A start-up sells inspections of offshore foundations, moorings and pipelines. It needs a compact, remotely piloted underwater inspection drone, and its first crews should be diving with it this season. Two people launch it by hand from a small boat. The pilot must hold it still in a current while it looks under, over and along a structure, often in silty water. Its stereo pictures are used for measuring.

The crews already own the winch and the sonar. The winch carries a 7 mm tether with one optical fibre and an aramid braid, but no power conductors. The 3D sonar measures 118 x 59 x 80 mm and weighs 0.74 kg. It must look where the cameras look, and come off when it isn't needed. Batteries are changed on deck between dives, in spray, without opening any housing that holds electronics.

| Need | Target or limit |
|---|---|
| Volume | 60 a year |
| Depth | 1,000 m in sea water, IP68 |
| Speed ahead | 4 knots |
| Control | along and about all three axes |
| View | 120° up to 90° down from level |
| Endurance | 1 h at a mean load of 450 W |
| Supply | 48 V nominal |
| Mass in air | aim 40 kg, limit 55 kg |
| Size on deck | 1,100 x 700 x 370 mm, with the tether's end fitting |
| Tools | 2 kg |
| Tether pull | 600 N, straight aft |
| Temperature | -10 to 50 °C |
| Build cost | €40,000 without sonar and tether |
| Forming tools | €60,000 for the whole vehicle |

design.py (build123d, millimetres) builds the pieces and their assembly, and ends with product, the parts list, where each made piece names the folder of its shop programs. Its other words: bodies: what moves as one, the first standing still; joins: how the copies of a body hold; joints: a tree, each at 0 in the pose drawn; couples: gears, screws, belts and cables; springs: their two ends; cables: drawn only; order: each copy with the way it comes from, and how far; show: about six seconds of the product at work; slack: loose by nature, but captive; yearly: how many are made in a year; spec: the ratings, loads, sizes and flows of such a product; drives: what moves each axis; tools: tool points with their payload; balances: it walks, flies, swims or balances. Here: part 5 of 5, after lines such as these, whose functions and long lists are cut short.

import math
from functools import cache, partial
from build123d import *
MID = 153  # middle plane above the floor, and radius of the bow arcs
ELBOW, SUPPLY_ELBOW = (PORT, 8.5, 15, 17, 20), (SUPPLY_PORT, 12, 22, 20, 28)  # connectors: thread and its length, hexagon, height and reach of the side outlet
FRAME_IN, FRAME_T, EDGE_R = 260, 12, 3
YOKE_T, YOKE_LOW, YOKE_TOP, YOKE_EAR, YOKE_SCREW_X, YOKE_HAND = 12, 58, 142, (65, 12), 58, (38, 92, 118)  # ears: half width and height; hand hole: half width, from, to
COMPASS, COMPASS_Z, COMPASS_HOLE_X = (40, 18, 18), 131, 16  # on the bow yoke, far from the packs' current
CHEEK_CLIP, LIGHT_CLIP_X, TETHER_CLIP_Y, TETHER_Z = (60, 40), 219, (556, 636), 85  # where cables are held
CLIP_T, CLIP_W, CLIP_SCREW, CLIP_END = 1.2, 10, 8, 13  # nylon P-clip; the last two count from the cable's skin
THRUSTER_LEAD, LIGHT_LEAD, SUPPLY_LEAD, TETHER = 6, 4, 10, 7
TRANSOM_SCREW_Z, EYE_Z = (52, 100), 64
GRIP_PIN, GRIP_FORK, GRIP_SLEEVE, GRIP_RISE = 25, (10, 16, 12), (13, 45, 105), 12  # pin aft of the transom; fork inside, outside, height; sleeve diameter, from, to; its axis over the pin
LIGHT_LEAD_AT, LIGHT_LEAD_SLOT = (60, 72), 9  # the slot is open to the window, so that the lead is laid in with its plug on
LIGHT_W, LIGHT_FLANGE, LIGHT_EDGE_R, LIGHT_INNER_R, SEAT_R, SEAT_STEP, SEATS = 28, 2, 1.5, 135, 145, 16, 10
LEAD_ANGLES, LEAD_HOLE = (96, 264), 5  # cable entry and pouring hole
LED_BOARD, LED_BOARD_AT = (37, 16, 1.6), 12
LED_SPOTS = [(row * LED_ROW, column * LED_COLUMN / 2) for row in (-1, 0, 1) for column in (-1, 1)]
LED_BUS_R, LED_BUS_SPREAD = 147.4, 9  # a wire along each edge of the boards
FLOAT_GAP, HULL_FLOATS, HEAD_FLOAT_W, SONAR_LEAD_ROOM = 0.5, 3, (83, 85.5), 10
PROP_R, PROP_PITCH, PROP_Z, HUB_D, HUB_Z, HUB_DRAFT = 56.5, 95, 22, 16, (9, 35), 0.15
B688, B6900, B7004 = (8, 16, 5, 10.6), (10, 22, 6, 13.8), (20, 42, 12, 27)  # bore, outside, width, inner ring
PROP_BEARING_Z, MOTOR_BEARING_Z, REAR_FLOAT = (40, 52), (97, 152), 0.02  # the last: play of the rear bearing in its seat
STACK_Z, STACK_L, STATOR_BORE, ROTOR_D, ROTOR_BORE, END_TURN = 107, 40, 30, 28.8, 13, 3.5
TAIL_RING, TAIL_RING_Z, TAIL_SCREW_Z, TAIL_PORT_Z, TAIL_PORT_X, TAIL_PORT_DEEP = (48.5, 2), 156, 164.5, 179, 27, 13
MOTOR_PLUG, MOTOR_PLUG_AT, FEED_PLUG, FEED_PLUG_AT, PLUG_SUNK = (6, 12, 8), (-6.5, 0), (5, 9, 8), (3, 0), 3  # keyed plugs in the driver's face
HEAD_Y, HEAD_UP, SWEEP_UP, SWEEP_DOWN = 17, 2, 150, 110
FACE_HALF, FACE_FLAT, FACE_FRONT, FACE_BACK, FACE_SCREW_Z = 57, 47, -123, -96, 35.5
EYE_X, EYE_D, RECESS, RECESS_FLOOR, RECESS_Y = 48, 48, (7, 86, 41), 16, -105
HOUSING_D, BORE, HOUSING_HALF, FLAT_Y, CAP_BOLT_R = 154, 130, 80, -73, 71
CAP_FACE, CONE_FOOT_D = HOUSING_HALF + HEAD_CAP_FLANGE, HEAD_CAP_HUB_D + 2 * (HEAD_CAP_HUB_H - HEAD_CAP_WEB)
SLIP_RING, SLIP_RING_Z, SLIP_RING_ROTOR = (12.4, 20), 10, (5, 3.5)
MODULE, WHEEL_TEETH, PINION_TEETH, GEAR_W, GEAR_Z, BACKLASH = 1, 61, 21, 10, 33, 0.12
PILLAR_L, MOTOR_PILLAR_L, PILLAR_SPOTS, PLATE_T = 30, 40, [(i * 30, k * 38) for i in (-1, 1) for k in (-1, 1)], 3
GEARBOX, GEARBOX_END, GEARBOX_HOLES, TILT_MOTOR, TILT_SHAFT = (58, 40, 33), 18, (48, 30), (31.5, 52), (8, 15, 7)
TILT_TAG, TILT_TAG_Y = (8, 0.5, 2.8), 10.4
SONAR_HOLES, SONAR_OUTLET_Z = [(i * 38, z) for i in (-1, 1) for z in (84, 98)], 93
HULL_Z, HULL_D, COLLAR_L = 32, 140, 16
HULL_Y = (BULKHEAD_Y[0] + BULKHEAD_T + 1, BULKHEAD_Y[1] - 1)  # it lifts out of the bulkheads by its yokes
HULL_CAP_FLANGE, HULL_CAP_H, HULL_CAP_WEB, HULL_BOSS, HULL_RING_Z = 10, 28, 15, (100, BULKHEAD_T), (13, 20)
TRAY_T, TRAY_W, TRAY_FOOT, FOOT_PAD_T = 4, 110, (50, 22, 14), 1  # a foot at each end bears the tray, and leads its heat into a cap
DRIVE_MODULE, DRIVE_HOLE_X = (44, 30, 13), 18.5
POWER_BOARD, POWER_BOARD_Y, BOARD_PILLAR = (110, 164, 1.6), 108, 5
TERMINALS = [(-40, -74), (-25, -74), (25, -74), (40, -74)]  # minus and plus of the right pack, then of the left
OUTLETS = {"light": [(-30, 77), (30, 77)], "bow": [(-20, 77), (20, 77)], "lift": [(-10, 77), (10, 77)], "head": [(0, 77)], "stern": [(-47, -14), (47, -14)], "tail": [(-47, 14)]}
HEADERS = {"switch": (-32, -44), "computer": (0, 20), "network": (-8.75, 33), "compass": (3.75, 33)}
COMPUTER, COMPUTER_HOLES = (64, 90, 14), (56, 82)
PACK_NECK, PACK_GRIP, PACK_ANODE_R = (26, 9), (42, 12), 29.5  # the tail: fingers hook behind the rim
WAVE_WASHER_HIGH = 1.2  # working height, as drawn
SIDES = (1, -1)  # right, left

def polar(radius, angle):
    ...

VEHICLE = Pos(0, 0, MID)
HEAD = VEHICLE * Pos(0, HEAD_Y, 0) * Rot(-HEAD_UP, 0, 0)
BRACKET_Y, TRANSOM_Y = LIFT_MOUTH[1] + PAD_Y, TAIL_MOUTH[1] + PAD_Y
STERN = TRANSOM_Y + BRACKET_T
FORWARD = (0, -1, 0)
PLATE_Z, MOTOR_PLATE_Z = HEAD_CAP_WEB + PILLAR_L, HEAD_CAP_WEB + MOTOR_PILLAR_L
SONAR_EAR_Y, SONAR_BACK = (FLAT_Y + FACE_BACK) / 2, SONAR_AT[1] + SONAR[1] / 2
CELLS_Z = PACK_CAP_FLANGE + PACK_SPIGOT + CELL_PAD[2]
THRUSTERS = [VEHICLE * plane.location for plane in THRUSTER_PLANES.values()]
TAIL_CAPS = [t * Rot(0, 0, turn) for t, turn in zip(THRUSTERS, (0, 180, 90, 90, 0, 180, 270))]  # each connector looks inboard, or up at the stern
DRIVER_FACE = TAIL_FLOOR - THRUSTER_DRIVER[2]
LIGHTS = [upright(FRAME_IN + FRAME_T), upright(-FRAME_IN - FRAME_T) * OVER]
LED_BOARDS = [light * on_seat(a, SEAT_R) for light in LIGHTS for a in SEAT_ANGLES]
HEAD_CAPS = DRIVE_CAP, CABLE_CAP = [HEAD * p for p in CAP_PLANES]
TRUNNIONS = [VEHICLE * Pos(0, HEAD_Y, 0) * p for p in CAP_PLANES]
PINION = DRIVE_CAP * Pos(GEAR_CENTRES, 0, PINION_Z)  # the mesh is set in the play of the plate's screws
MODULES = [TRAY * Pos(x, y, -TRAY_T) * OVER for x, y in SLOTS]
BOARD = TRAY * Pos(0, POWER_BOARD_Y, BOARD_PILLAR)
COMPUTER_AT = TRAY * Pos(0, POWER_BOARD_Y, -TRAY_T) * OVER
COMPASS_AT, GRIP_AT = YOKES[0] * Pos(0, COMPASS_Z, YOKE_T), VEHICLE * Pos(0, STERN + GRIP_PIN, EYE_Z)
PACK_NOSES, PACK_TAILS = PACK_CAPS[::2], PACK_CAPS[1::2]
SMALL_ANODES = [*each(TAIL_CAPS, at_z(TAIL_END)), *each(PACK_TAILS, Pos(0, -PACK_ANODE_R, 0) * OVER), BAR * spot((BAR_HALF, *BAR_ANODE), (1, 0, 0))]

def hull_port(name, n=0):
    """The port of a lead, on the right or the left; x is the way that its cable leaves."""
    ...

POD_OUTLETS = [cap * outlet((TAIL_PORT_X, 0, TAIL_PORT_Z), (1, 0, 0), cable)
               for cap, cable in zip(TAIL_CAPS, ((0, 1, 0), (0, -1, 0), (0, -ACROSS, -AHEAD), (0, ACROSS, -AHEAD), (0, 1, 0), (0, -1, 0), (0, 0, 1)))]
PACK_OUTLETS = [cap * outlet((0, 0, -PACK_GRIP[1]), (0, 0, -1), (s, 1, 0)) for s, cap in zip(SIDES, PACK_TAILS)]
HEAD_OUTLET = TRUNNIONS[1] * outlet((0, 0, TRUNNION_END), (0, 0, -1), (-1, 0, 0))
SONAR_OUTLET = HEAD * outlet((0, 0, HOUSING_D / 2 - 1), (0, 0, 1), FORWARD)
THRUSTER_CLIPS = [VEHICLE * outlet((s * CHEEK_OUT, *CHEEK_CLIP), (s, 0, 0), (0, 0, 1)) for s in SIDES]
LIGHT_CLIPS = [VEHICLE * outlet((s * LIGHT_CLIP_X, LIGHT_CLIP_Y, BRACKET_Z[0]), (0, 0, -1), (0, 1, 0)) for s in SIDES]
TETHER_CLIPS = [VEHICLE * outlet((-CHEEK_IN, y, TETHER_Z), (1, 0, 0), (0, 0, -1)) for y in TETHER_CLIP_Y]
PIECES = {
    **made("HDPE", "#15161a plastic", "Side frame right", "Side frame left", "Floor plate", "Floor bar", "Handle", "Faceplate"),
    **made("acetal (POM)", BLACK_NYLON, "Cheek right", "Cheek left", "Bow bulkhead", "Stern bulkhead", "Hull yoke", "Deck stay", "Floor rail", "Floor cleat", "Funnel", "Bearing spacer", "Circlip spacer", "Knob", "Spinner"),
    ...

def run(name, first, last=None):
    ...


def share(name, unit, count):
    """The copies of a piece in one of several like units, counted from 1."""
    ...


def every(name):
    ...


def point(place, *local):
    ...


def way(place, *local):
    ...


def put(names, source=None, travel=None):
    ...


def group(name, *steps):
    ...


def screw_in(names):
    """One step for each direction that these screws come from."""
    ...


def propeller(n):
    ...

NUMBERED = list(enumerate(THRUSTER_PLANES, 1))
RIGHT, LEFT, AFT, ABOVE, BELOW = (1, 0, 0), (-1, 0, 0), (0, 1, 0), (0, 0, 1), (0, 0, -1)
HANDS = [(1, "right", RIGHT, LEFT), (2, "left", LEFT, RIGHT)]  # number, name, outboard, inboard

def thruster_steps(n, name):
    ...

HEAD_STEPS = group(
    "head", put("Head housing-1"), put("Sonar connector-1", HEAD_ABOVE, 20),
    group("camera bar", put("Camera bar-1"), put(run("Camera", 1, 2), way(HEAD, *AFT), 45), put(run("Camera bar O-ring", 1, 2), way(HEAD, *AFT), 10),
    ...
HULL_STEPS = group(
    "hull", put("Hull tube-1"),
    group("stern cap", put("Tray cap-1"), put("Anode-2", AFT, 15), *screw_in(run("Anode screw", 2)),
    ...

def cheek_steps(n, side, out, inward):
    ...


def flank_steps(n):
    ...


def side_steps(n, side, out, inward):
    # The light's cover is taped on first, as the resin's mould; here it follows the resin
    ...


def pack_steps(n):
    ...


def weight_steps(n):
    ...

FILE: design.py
ORDER = [
    put("Bow bulkhead-1"), put("Bulkhead dowel-1", RIGHT, 20), put("Bulkhead dowel-2", LEFT, 20), cheek_steps(*HANDS[0]), put("@right cheek", RIGHT, 50), put("Stern bulkhead-1", LEFT, 30),
    *screw_in(share("Cheek screw", 1, 6)), cheek_steps(*HANDS[1]), put("@left cheek", LEFT, 50), *screw_in(share("Cheek screw", 2, 6)), *flank_steps(1), *flank_steps(2),
    HEAD_STEPS, put("@head", FORWARD, 280), *screw_in(every("Trunnion screw") + every("Cheek stop screw")),
    group("transom", put("Transom-1"), put("Tether eye-1", AFT, 20), put("Tether eye nut-1", FORWARD, 15)), put("@transom", AFT, 30), *screw_in(every("Transom screw")),
    *[step for n, name in NUMBERED[4:] for step in (thruster_steps(n, name), put(f"@{name} thruster", ABOVE if name == "tail" else HANDS[n - 5][2], 220))], *screw_in(every("Upright pad screw")),
    put(run("Light cable clip", 1, 2), BELOW, 10), *screw_in(share("Clip screw", 2, 2)),
    *[step for n, name in NUMBERED[:4] for step in (thruster_steps(n, name), put(f"@{name} thruster", HANDS[1 - n % 2][2], 220))], *screw_in(every("Level pad screw")),
    *side_steps(*HANDS[0]), *side_steps(*HANDS[1]),
    group("floor bar", put("Floor bar-1"), *weight_steps(2)), put("@floor bar", BELOW, 50),
    group("floor", put("Floor plate-1"), *weight_steps(1), *[put(name, ABOVE, 20) for name in run("Chin float", 1, 2)], put(run("Float washer", 5, 6), ABOVE, 40), *screw_in(every("Chin screw"))),
    put("@floor", BELOW, 150), *screw_in(every("Floor screw")),
    *[put([f"{name} right-1", f"{name} left-1"], ABOVE, 110) for name in ("Bow float", "Stern float", "Bow shell", "Stern shell")], *screw_in(every("Shell screw")), put(run("Knob", 1, 2), ABOVE, 25),
    *[put(name, ABOVE, 250) for name in run("Hull float", 1, HULL_FLOATS)], HULL_STEPS, put("@hull", ABOVE, 200), *screw_in(every("Hull screw")),
    *[put(name, ABOVE, 100) for name in run("Deck float", 1, HULL_FLOATS)],
    put("Tether grip-1", AFT, 30), *screw_in(every("Grip screw")), put("Grip nut-1", LEFT, 15),
    put("Tail cowl-1", ABOVE, 70), group("deck cover", put("Deck cover-1"), put("Brow float-1", BELOW, 70)), put("@deck cover", ABOVE, 70), *screw_in(every("Cover screw") + every("Deck cover screw")),
    *pack_steps(1), *pack_steps(2), put("Pack keeper-1", AFT, 20), *screw_in(every("Keeper screw"))]

HEAD_BODY = [
    "Head housing-1", "Tilt gear motor-1", "Motor plate-1", "Processor plate-1", "Mapping processor-1", "Tilt driver-1", "Tilt encoder reader-1", "Camera bar-1", "Faceplate-1", "Sonar bracket-1", "Sonar-1",
    "Sonar connector-1", "Upper drum cover-1", "Lower drum cover-1", *run("Head O-ring", 1, 4), *run("Trunnion seal", 1, 4), *run("Head pillar", 1, 4), *run("Motor pillar", 1, 4), "Pinion bridge-1", "Pinion bush-1",
    "Slip ring rotor-1", f"Small anode-{len(SMALL_ANODES)}", f"Small anode screw-{len(SMALL_ANODES)}",
    *[copy for name in ("Head cap", "Trunnion bearing outer", "Bearing retainer", "Head stop pin", "Bridge pillar", "Camera bar O-ring", "Camera", "Dome O-ring", "Dome window", "Dome ring", "Upper head float", "Lower head float") for copy in run(name, 1, 2)],
    *[copy for name in ("Head cap", "Retainer", "Drum cover", "Camera bar", "Dome ring", "Faceplate", "Sonar bracket", "Sonar", "Plate", "Tilt motor", "Bridge", "Reader", "Processor", "Tilt driver") for copy in every(f"{name} screw")]]


def rotor_body(n):
    return [propeller(n), *share("Propeller bearing inner", n, 2), *share("Motor bearing inner", n, 2),
            *[f"{name}-{n}" for name in ("Spinner", "Propeller screw", "Drive pin", "Propeller shaft", "Follower", "Follower magnet", "Driver magnet", "Driver hub", "Motor shaft", "Thruster rotor")]]


def thruster_joins(n):
    # The duct is welded by ultrasound on a rib that isn't drawn, and its inserts are set hot
    # The stator is bonded with heat-conducting epoxy.
    return [[f"{a}-{n}", f"{b}-{n}", how] for a, b, how in (
        ("Duct tail", "Duct", "weld"), ("Thruster stator", "Pod", "glue"), ("Thruster rotor", "Motor shaft", "glue"), ("Driver hub", "Motor shaft", "press"), ("Driver magnet", "Driver hub", "glue"),
        ("Follower magnet", "Follower", "glue"), ("Follower", "Propeller shaft", "press"), ("Drive pin", "Propeller shaft", "press"), ("Carrier pin", "Bearing carrier", "press"),
        ("Motor plug", "Thruster driver", "press"), ("Feed plug", "Thruster driver", "press"))] + [
        *[[sleeve, f"Funnel-{n}", "press"] for sleeve in share("Funnel sleeve", n, 3)],
        [f"Motor bearing outer-{2 * n - 1}", f"Pod-{n}", "press"], *[[insert, f"Duct-{n}", "press"] for insert in share("Pad insert", n, 4)],
        *[[ring, f"{shaft} shaft-{n}", "press"] for shaft in ("Propeller", "Motor") for ring in share(f"{shaft} bearing inner", n, 2)]]


JOINS = [
    *[join for n, _ in NUMBERED for join in thruster_joins(n)],
    *[join for n, *_ in HANDS for join in (
        [f"Bulkhead dowel-{n}", "Bow bulkhead-1", "press"], [f"Head stop pin-{n}", f"Head cap-{n}", "press"], [f"Trunnion bearing outer-{n}", f"Head cap-{n}", "press"],
        [f"Camera-{n}", "Camera bar-1", "glue"], [f"Light potting-{n}", f"Light housing-{n}", "glue"], [f"Light cover-{n}", f"Light potting-{n}", "glue"])],  # the resin is cast, and bonds as it cures
    *[[led, f"LED board-{k}", "solder"] for k in range(1, len(LED_BOARDS) + 1) for led in share("LED", k, len(LED_SPOTS))],
    *[[block, holder, "glue"] for name, holder in (("Upper head float", "Upper drum cover-1"), ("Lower head float", "Head housing-1")) for block in run(name, 1, 2)],
    *[[f"Hull float-{k}", f"Hull float-{k + 1}", "glue"] for k in range(1, HULL_FLOATS)],
    ["Tray pin-1", "Hull cap-1", "press"],
    ["Tilt encoder ring-1", "Cable trunnion-1", "glue"], ["Slip ring-1", "Cable trunnion-1", "glue"], ["Pinion bush-1", "Pinion bridge-1", "press"], ["Brow float-1", "Deck cover-1", "glue"]]

def lead(d, *corners, body="frame", frame=VEHICLE, finish="black rubber"):
    """A cable through corners, bent at 3.5 diameters."""
    p = [Vector(point(frame, *c)) if not isinstance(c, Vector) else c for c in corners]
    through = [(p[0], p[1] - p[0])]
    for before, corner, after in zip(p, p[1:], p[2:]):
        come, go = (corner - before).normalized(), (after - corner).normalized()
        short = 3.5 * d * math.tan(math.radians(come.get_angle(go)) / 2)
        through += [(corner - come * short, come), (corner + go * short, go)]
    through.append((p[-1], p[-1] - p[-2]))
    return {"d": d, "finish": finish, "through": [[body, [round(v, 2) for v in at], [round(v, 3) for v in go.normalized()]] for at, go in through]}


def plugged(place, straight, size=ELBOW):
    """A connector's outlet, and a point straight out from it."""
    return [Vector(point(place, size[4] + k, 0, size[3])) for k in (0, straight)]


def pins(place, straight, size=ELBOW):
    """A connector's inner end, and a point straight in from it."""
    return [Vector(point(place, 0, 0, -size[1] - k)) for k in (0, straight)]


def clipped(clip, d, along):
    """A point on the line through a P-clip."""
    return Vector(point(clip, 0, along, d / 2 + CLIP_T))


def on_light(n, angle, radius, x):
    return Vector(point(LIGHTS[n], *polar(radius, 360 * n + SIDES[n] * angle), x))


def on_board(at, high=3):
    return Vector(point(BOARD, *at, POWER_BOARD[2] + high))


def on_module(k, aside, below=0):
    return Vector(point(MODULES[k], aside, 0, DRIVE_MODULE[2] + below))


def inside(name, n=0, past=15.5):
    """A hull connector's inner end, and a point past the cap's inner face."""
    return pins(hull_port(name, n), HULL_BOSS[1] + HULL_CAP_WEB - ELBOW[1] + past)


def looped(name, n, x, out, back, *first, ahead=0):
    """From a bow port to its outlet by a hairpin over the board, which lets the cap stand 100 off the tube; out and back are the heights of its legs."""
    plug, x = on_board(OUTLETS[name][n]), SIDES[n] * x
    return lead(4, *inside(name, n, 15.5 - ahead), *[(u, BOW_GAP - ahead, z) for u, z in (*first, (x, out))], (x, LOOP_END, out), (plug.X, LOOP_END, back), (plug.X, plug.Y, back), plug, finish="yellow rubber")


def to_outlet(name, n, *corners):
    """From a stern port forward, over the board, and down into its outlet."""
    plug = on_board(OUTLETS[name][n])
    return lead(4, *inside(name, n, 15), *corners, (plug.X, plug.Y, corners[-1][2]), plug, finish="yellow rubber")


def feed(n, aside, colour):
    """One wire of a pair from the power board, past the tray's bow neck, to a light driver."""
    x, y = OUTLETS["light"][n]
    plug, end = on_board((x + aside, y)), on_module(n, SIDES[n] * -5 + aside)
    return lead(2.2, plug, on_board((x + aside, y), 18), (end.X, BOW_GAP + 2, BOARD_TOP + 18), (end.X, BOW_GAP + 2, 6), (end.X, end.Y, 6), end, finish=f"{colour} plastic")


def round_edge(name, *corners, **words):
    """From a header over the board's left edge, and down beside the tray."""
    plug = on_board(HEADERS[name])
    return lead(2.5, plug, on_board(HEADERS[name], 16), (plug.X - 13, plug.Y + 5, BOARD_TOP + 16), (-EDGE_X, plug.Y, BOARD_TOP + 16), (-EDGE_X, plug.Y, UNDER_TRAY), *corners, **words)


def switch_wire(aside):
    """One wire of the pair from the power board, past the tray's stern neck, to the power switch."""
    plug, up = on_board(HEADERS["switch"]), on_board(HEADERS["switch"], 17.5)
    return lead(1.5, *[p + Vector(aside, 0, 0) for p in (plug, up, Vector(30, STERN_GAP + 4, up.Z), *inside("switch", 0, 7)[::-1])], finish="red plastic")


def supply_wire(n, k):
    """Minus (0) or plus (1) of a pack, from its connector to its terminal."""
    lug, shift = on_board(TERMINALS[2 * n + k], 7), Vector(2.6 * SIDES[k], 0, 0)
    return lead(5, *[p + shift for p in pins(hull_port("supply", n), 21, SUPPLY_ELBOW)], lug + Vector(0, 10, 0), lug, finish=("black plastic", "red plastic")[k])


def motor_lead(cap):
    """Phase and Hall wires: from the winding through a window of the carrier, and once round its hub to the plug. The coil lets the cap stand 45 off the pod."""
    start, end = STACK_Z + STACK_L + END_TURN, DRIVER_FACE - 3
    coil = [(16.4, -150, start, 50), (15.9, -120, start + 6, 20), (15.6, -60, start + 9.5, 9), (15.6, 0, start + 11.5, 8), (15.3, 60, start + 14.5, 10), (14.5, 105, end - 0.6, 6)]  # radius, angle, z, slope
    through = [((*polar(r, a), z), (*polar(1, a + 90), math.tan(math.radians(slope)))) for r, a, z, slope in coil] + [((MOTOR_PLUG_AT[0] - 2, MOTOR_PLUG[1] / 2, end), (-0.5, -1, 0))]
    return {"d": 3.5, "finish": "yellow rubber", "through": [["frame", point(cap, *at), [round(v, 3) for v in Vector(way(cap, *go)).normalized()]] for at, go in through]}


def in_head(d, *corners, **words):
    return lead(d, *corners, body="head", frame=CABLE_CAP, **{"finish": "grey plastic", **words})


BOARD_TOP, BOW_GAP, STERN_GAP, LOOP_END = HULL_Z + BOARD_PILLAR + POWER_BOARD[2], HULL_Y[0] + HULL_CAP_WEB + 15.5, HULL_Y[1] - HULL_CAP_WEB - 11, 341
EDGE_X, UNDER_TRAY, TAG_Z = TRAY_W / 2 + 2.5, HULL_Z - TRAY_T - 8, 2 * CAP_FACE - MOTOR_PLATE_Z - PLATE_T - GEARBOX[2] / 2

# Rails
#   48 V (42 to 58.8): two 25.2 V packs in series, each with its own fuse, through 100 A connectors and 10 mm2 wire (6 mm2 in the water) to the power board, where shunts measure it all.
#     Everything on this rail bears 100 V, which is above the board's clamps; braking current returns to the packs, also while the switch is open.
#   Thrusters' bus: bolted main fuse 125 A, a MOSFET main switch with soft start, and a 20 A blade fuse for each outlet. Each driver takes 12 A from it at most, so that all loads
#     together take 89 A at most at 42 V. From the shunts the computer holds the sum to the packs' 80 A; at 100 A a latch on the board opens the main switch, and nothing else.
#   48 V for head and lights, 5 A: a 10 A fuse ahead of the main fuse, a switch of its own that closes with the 24 V, and a 3 A fuse for each outlet.
#     In the head, the mapping processor makes 24 V for the sonar and the tilt driver, and 5 V for cameras and encoder.
#   24 V, 1 A: a converter behind the same 10 A fuse and the power switch, with an outlet each for the vehicle computer, the network switch and the compass.
# Drivers and inputs
#   Seven thruster motors (400 W, 9.5 A, 18 A in the windings at peak torque, which they give up to 1,500 rpm): each has a 20 A driver in its tail cap; 48 V and CAN share one cable.
#   Two light arcs (60 LEDs, 19 V, 3.3 A): each has an LED driver under the tray, and its boards hang between two bus wires.
#   Tilt motor (24 V, 0.6 A): tilt driver in the head, which limits it to 0.8 A; its worm holds the head, so there is no brake. Encoder, cameras, sonar: mapping processor.
#   Depth sensor, shunts, compass (CAN): vehicle computer, which takes the field of the measured current off the heading.
#   Tether (fibre and aramid): optical connector, network switch; its pull goes from the grip to the eye. Head: Ethernet and 48 V through a slip ring in the hollow trunnion.
#   The tether is drawn as far as its grip. The signal wires between the hull's boards, the CAN pairs' last length to their plugs, the thermistor that dims each arc in air, and the slack for the head's cap are left out
# Stop
#   The stop button is on the pilot's controller. It, or a lost link, takes the computer's enable signal from the main switch, which cuts the thrusters; the tilt driver,
#   which needs a command ten times a second, stops too. Cameras, sonar, lights and computers stay on. On deck, the power switch on the stern cap cuts everything.
CABLES = [
    *[cable for n, s in enumerate(SIDES) for cable in (
        lead(LIGHT_LEAD, *plugged(hull_port("light", n), 46), (s * 82, 156, 46), (s * 116, 156, 46), (s * 130, 159, 66), clipped(LIGHT_CLIPS[n], LIGHT_LEAD, -s * 60), clipped(LIGHT_CLIPS[n], LIGHT_LEAD, s * 24),
             (s * 246, LIGHT_LEAD_AT[0], LIGHT_LEAD_AT[1] - 5), (s * 284, LIGHT_LEAD_AT[0], LIGHT_LEAD_AT[1] + 2),
             on_light(n, LEAD_ANGLES[0], 105, LED_BOARD_AT), on_light(n, LEAD_ANGLES[0], SEAT_R + 1, LED_BOARD_AT)),
        *[lead(1.2, on_light(n, LEAD_ANGLES[0], SEAT_R + 1.6, LED_BOARD_AT), on_light(n, LEAD_ANGLES[0], LED_BUS_R, z),
               *[on_light(n, a, LED_BUS_R + 0.1, z) for a in range(SEAT_STEP // 4 + LEAD_ANGLES[0], 260, SEAT_STEP // 2)], finish="white plastic") for z in (LED_BOARD_AT + k * LED_BUS_SPREAD for k in SIDES)],
        lead(THRUSTER_LEAD, *plugged(hull_port("lift", n), 32), (s * 88, 176, 6), (s * 84, 150, -48), *plugged(POD_OUTLETS[4 + n], 34)[::-1]),
        lead(THRUSTER_LEAD, *plugged(hull_port("bow", n), 24), (s * 72, 160, 22), (s * 112, 155, 28), *[clipped(THRUSTER_CLIPS[n], THRUSTER_LEAD, s * k) for k in (-48, 32)], *plugged(POD_OUTLETS[n], 40)[::-1]),
        lead(THRUSTER_LEAD, *plugged(hull_port("stern", n), 26), *plugged(POD_OUTLETS[2 + n], 32)[::-1]),
        lead(SUPPLY_LEAD, *plugged(PACK_OUTLETS[n], 19, SUPPLY_ELBOW), *plugged(hull_port("supply", n), 32, SUPPLY_ELBOW)[::-1]),
        *[cable for k, colour in enumerate(("black", "red")) for cable in (
            lead(5, (2.6 * SIDES[k], 0, CELLS_Z), (2.6 * SIDES[k], 0, SUPPLY_ELBOW[1] - PACK_GRIP[1]), frame=PACK_TAILS[n], finish=f"{colour} plastic"),
            supply_wire(n, k), feed(n, 1.1 * SIDES[k], colour))],
        lead(LIGHT_LEAD, *inside("light", n, 6.5), (s * 44, BOW_GAP - 9, -2), (s * 40, 380, -8), (s * 11, 380, -8), on_module(n, s * 10, 20), on_module(n, s * 10), finish="yellow rubber"),
        looped("lift", n, 40, 75, 75), looped("bow", n, 49, 66, 66), to_outlet("stern", n, (s * 47, 430, 66)))],
    looped("head", 0, -6, 88, 60, (-38, 2), (-54, 36), (-37, 73), ahead=4.5), to_outlet("tail", 0, (38, STERN_GAP - 4, 0), (54, STERN_GAP - 4, 34), (34, STERN_GAP - 4, 76), (34, 400, 74), (42, 380, 69)),
    lead(3, *inside("compass"), (8, 372, 84), (-18, 372, 78), on_board(HEADERS["compass"], 22), on_board(HEADERS["compass"]), finish="grey plastic"),
    lead(4, plugged(hull_port("compass"), 0)[0], Vector(point(COMPASS_AT, 0, -COMPASS[1] / 2, HULL_BOSS[1] + ELBOW[3] - YOKE_T))),
    lead(THRUSTER_LEAD, *plugged(hull_port("tail"), 58), *plugged(POD_OUTLETS[6], 23)[::-1]),
    lead(6, *plugged(hull_port("head"), 32), (-72, 162, -8), (-119.5, 136, -4), *plugged(HEAD_OUTLET, 40)[::-1]),
    lead(TETHER, plugged(hull_port("tether"), 0)[0], *[clipped(clip, TETHER, k) for clip, k in zip(TETHER_CLIPS, (HULL_Y[1] + HULL_BOSS[1] + ELBOW[3] - TETHER_CLIP_Y[0], 18))],
         (-76, TRANSOM_Y, 78), (-76, STERN + 34, EYE_Z + GRIP_RISE), (0, STERN + 46, EYE_Z + GRIP_RISE), Vector(point(GRIP_AT, 0, GRIP_SLEEVE[2], GRIP_RISE)), finish="yellow rubber"),
    lead(5, plugged(SONAR_OUTLET, 0)[0], Vector(point(HEAD, 0, SONAR_BACK + 8, SONAR_OUTLET_Z)), body="head"),
    *[cable for cap in TAIL_CAPS for cable in (
        *[lead(1.5, (TAIL_PORT_X - ELBOW[1], s * 1.5, TAIL_PORT_Z), (12.5, s * 1.5, TAIL_PORT_Z), (12.5, s * 1.5, DRIVER_FACE - 3.5), (FEED_PLUG_AT[0] + FEED_PLUG[0] / 2, s * 1.5, DRIVER_FACE - 3.5),
               frame=cap, finish=f"{colour} plastic") for s, colour in zip(SIDES, ("red", "black"))], motor_lead(cap))],
    lead(2, *inside("tether"), (-24, STERN_GAP - 4.5, 68), (-47, STERN_GAP - 4.5, 52), (-47, STERN_GAP - 4.5, 10), on_module(2, 5, 9), on_module(2, 5), finish="yellow rubber"),
    round_edge("network", (-EDGE_X + 8, 400, UNDER_TRAY - 14), on_module(2, -6, 10), on_module(2, -6), finish="red plastic"),
    round_edge("computer", Vector(-COMPUTER_HOLES[0] / 2 + 3.5, on_board(HEADERS["computer"]).Y, MID + UNDER_TRAY), finish="grey plastic"),
    *[switch_wire(1.25 * s) for s in SIDES],
    lead(2, *inside("depth", 0, 15), (8, 440, 8), (8, 428, UNDER_TRAY), Vector(point(COMPUTER_AT, -8, COMPUTER[1] / 2 - 1, 8)), finish="grey plastic"),
    lead(3, pins(HEAD_OUTLET, 0)[0], (0, 0, SLIP_RING_Z), frame=TRUNNIONS[1], finish="grey plastic"),
    in_head(3, (0, 0, SLIP_RING_Z + SLIP_RING[1] + SLIP_RING_ROTOR[1]), (0, 0, 44.5), (0, 28, 44.5), (-48, 28, 44.5), (-48, 2, 44.5), (-48, 2, 69), (-27.5, 2, 69)),
    in_head(1.5, (-FLAT_Y, 0, CAP_FACE - EYE_X + 4), (63, 0, CAP_FACE - EYE_X + 4), (63, 0, 62), (27.5, 0, 62)),
    in_head(1.5, (-FLAT_Y, 0, CAP_FACE + EYE_X - 4), (63, 0, CAP_FACE + EYE_X - 4), (63, 0, 68), (27.5, 0, 68)),
    *[in_head(1.5, (27, 12 * k, 42), (19, 12 * k, 42), (19, 51 * k, 42), (19, 51 * k, TAG_Z), (-30, 51 * k, TAG_Z), (-56, 22 * k, TAG_Z), (-56, k * (TILT_TAG_Y + 0.25), TAG_Z), finish=f"{colour} plastic")
      for k, colour in zip(SIDES, ("red", "black"))],
    in_head(2, (27, 3, 42), (11, 3, 42), (11, 51, 42), (11, 51, 64), (11, 27, 64)),
    in_head(2, (-43.3, -5, 40), (-52, -5, 40), (-52, -5, 62), (-27.5, -5, 62)),
    in_head(3, *pins(SONAR_OUTLET, 26), (0, -41.5, 62), (0, -27, 62))]

# Standing on deck, the sonar meets the deck at 107 degrees down; the whole range is for the water.
TILT_RANGE = [-SWEEP_DOWN - HEAD_UP, SWEEP_UP - HEAD_UP]  # positive looks up
PROPELLERS = [f"{name} propeller" for _, name in NUMBERED]


def turning(turns):
    return {joint: 360 * t for joint, t in zip(PROPELLERS, turns)}


product = {
    "name": "Underwater inspection ROV",
    "yearly": 60,
    "pieces": PIECES,
    "bodies": {"frame": [], "head": HEAD_BODY, "tilt pinion": ["Tilt pinion-1", "Tilt motor shaft-1", "Pinion set screw-1"], "tether grip": ["Tether grip-1", "Grip screw-1", "Grip nut-1"],
               **{f"{name} rotor": rotor_body(n) for n, name in NUMBERED}},
    "joins": JOINS,
    "joints": [
        {"name": "head tilt", "type": "hinge", "on": "frame", "moves": "head", "at": point(HEAD, 0, 0, 0), "axis": LEFT, "range": TILT_RANGE},
        {"name": "tilt pinion", "type": "hinge", "on": "head", "moves": "tilt pinion", "at": point(PINION, 0, 0, 0), "axis": LEFT},
        {"name": "tether grip", "type": "hinge", "on": "frame", "moves": "tether grip", "at": point(GRIP_AT, 0, 0, 0), "axis": LEFT, "slack": True},  # its pin hangs in the eye
        *[{"name": joint, "type": "hinge", "on": "frame", "moves": f"{name} rotor", "at": point(t, 0, 0, PROP_Z), "axis": way(t, 0, 0, 1)} for joint, (_, name), t in zip(PROPELLERS, NUMBERED, THRUSTERS)]],
    "couples": [{"follows": "tilt pinion", "drive": "head tilt", "ratio": WHEEL_TEETH / PINION_TEETH, "between": ["Tilt pinion-1", "Tilt wheel-1"]}],
    "drives": [
        {"joint": "head tilt", "by": ["Tilt gear motor-1", "Tilt motor shaft-1"], "rated": 9.4, "peak": 12.5, "speed": 17},  # at depth, seals and bearings take 4 N m
        *[{"joint": joint, "by": [f"Thruster stator-{n}", f"Thruster rotor-{n}"], "rated": 1.3, "peak": 2.5, "speed": 18000} for joint, (n, _) in zip(PROPELLERS, NUMBERED)]],
    "tools": [{"on": "Faceplate-1", "at": point(HEAD, 0, FACE_FRONT, 0), "payload_kg": 2}],  # tools ride on the floor plate; the load is stated where it asks most of the tilt
    "balances": True,
    "springs": [{"copy": f"Wave washer-{n}", **{end: ["frame", point(t, 0, 0, MOTOR_BEARING_Z[1] + B6900[2] + z)] for end, z in (("from", 0), ("to", WAVE_WASHER_HIGH))}} for n, t in enumerate(THRUSTERS, 1)],
    "cables": CABLES,
    "order": ORDER,
    "show": [
        {"move": turning((0, 0, 0, 0, 2, -2, 2)), "seconds": 1, "steady": True},
        {"light": True, "seconds": 0.4},
        {"move": {**turning((-3, 3, 3, -3, 3, -3, 3)), "head tilt": -90}, "seconds": 1.6},
        {"move": {**turning((0, 6, 0, -6, 1, -1, 1)), "head tilt": 100}, "seconds": 2.2},
        {"move": {**turning((-2, 8, 2, -8, 0, 0, 0)), "head tilt": 0}, "seconds": 1.2}],
    "spec": {"grams": 40000, "depth_m": 1000, "volts": 48, "ip": 68, "celsius": [-10, 50], "size": [2 * (FRAME_IN + FRAME_T + LIGHT_W), None, None]},
}
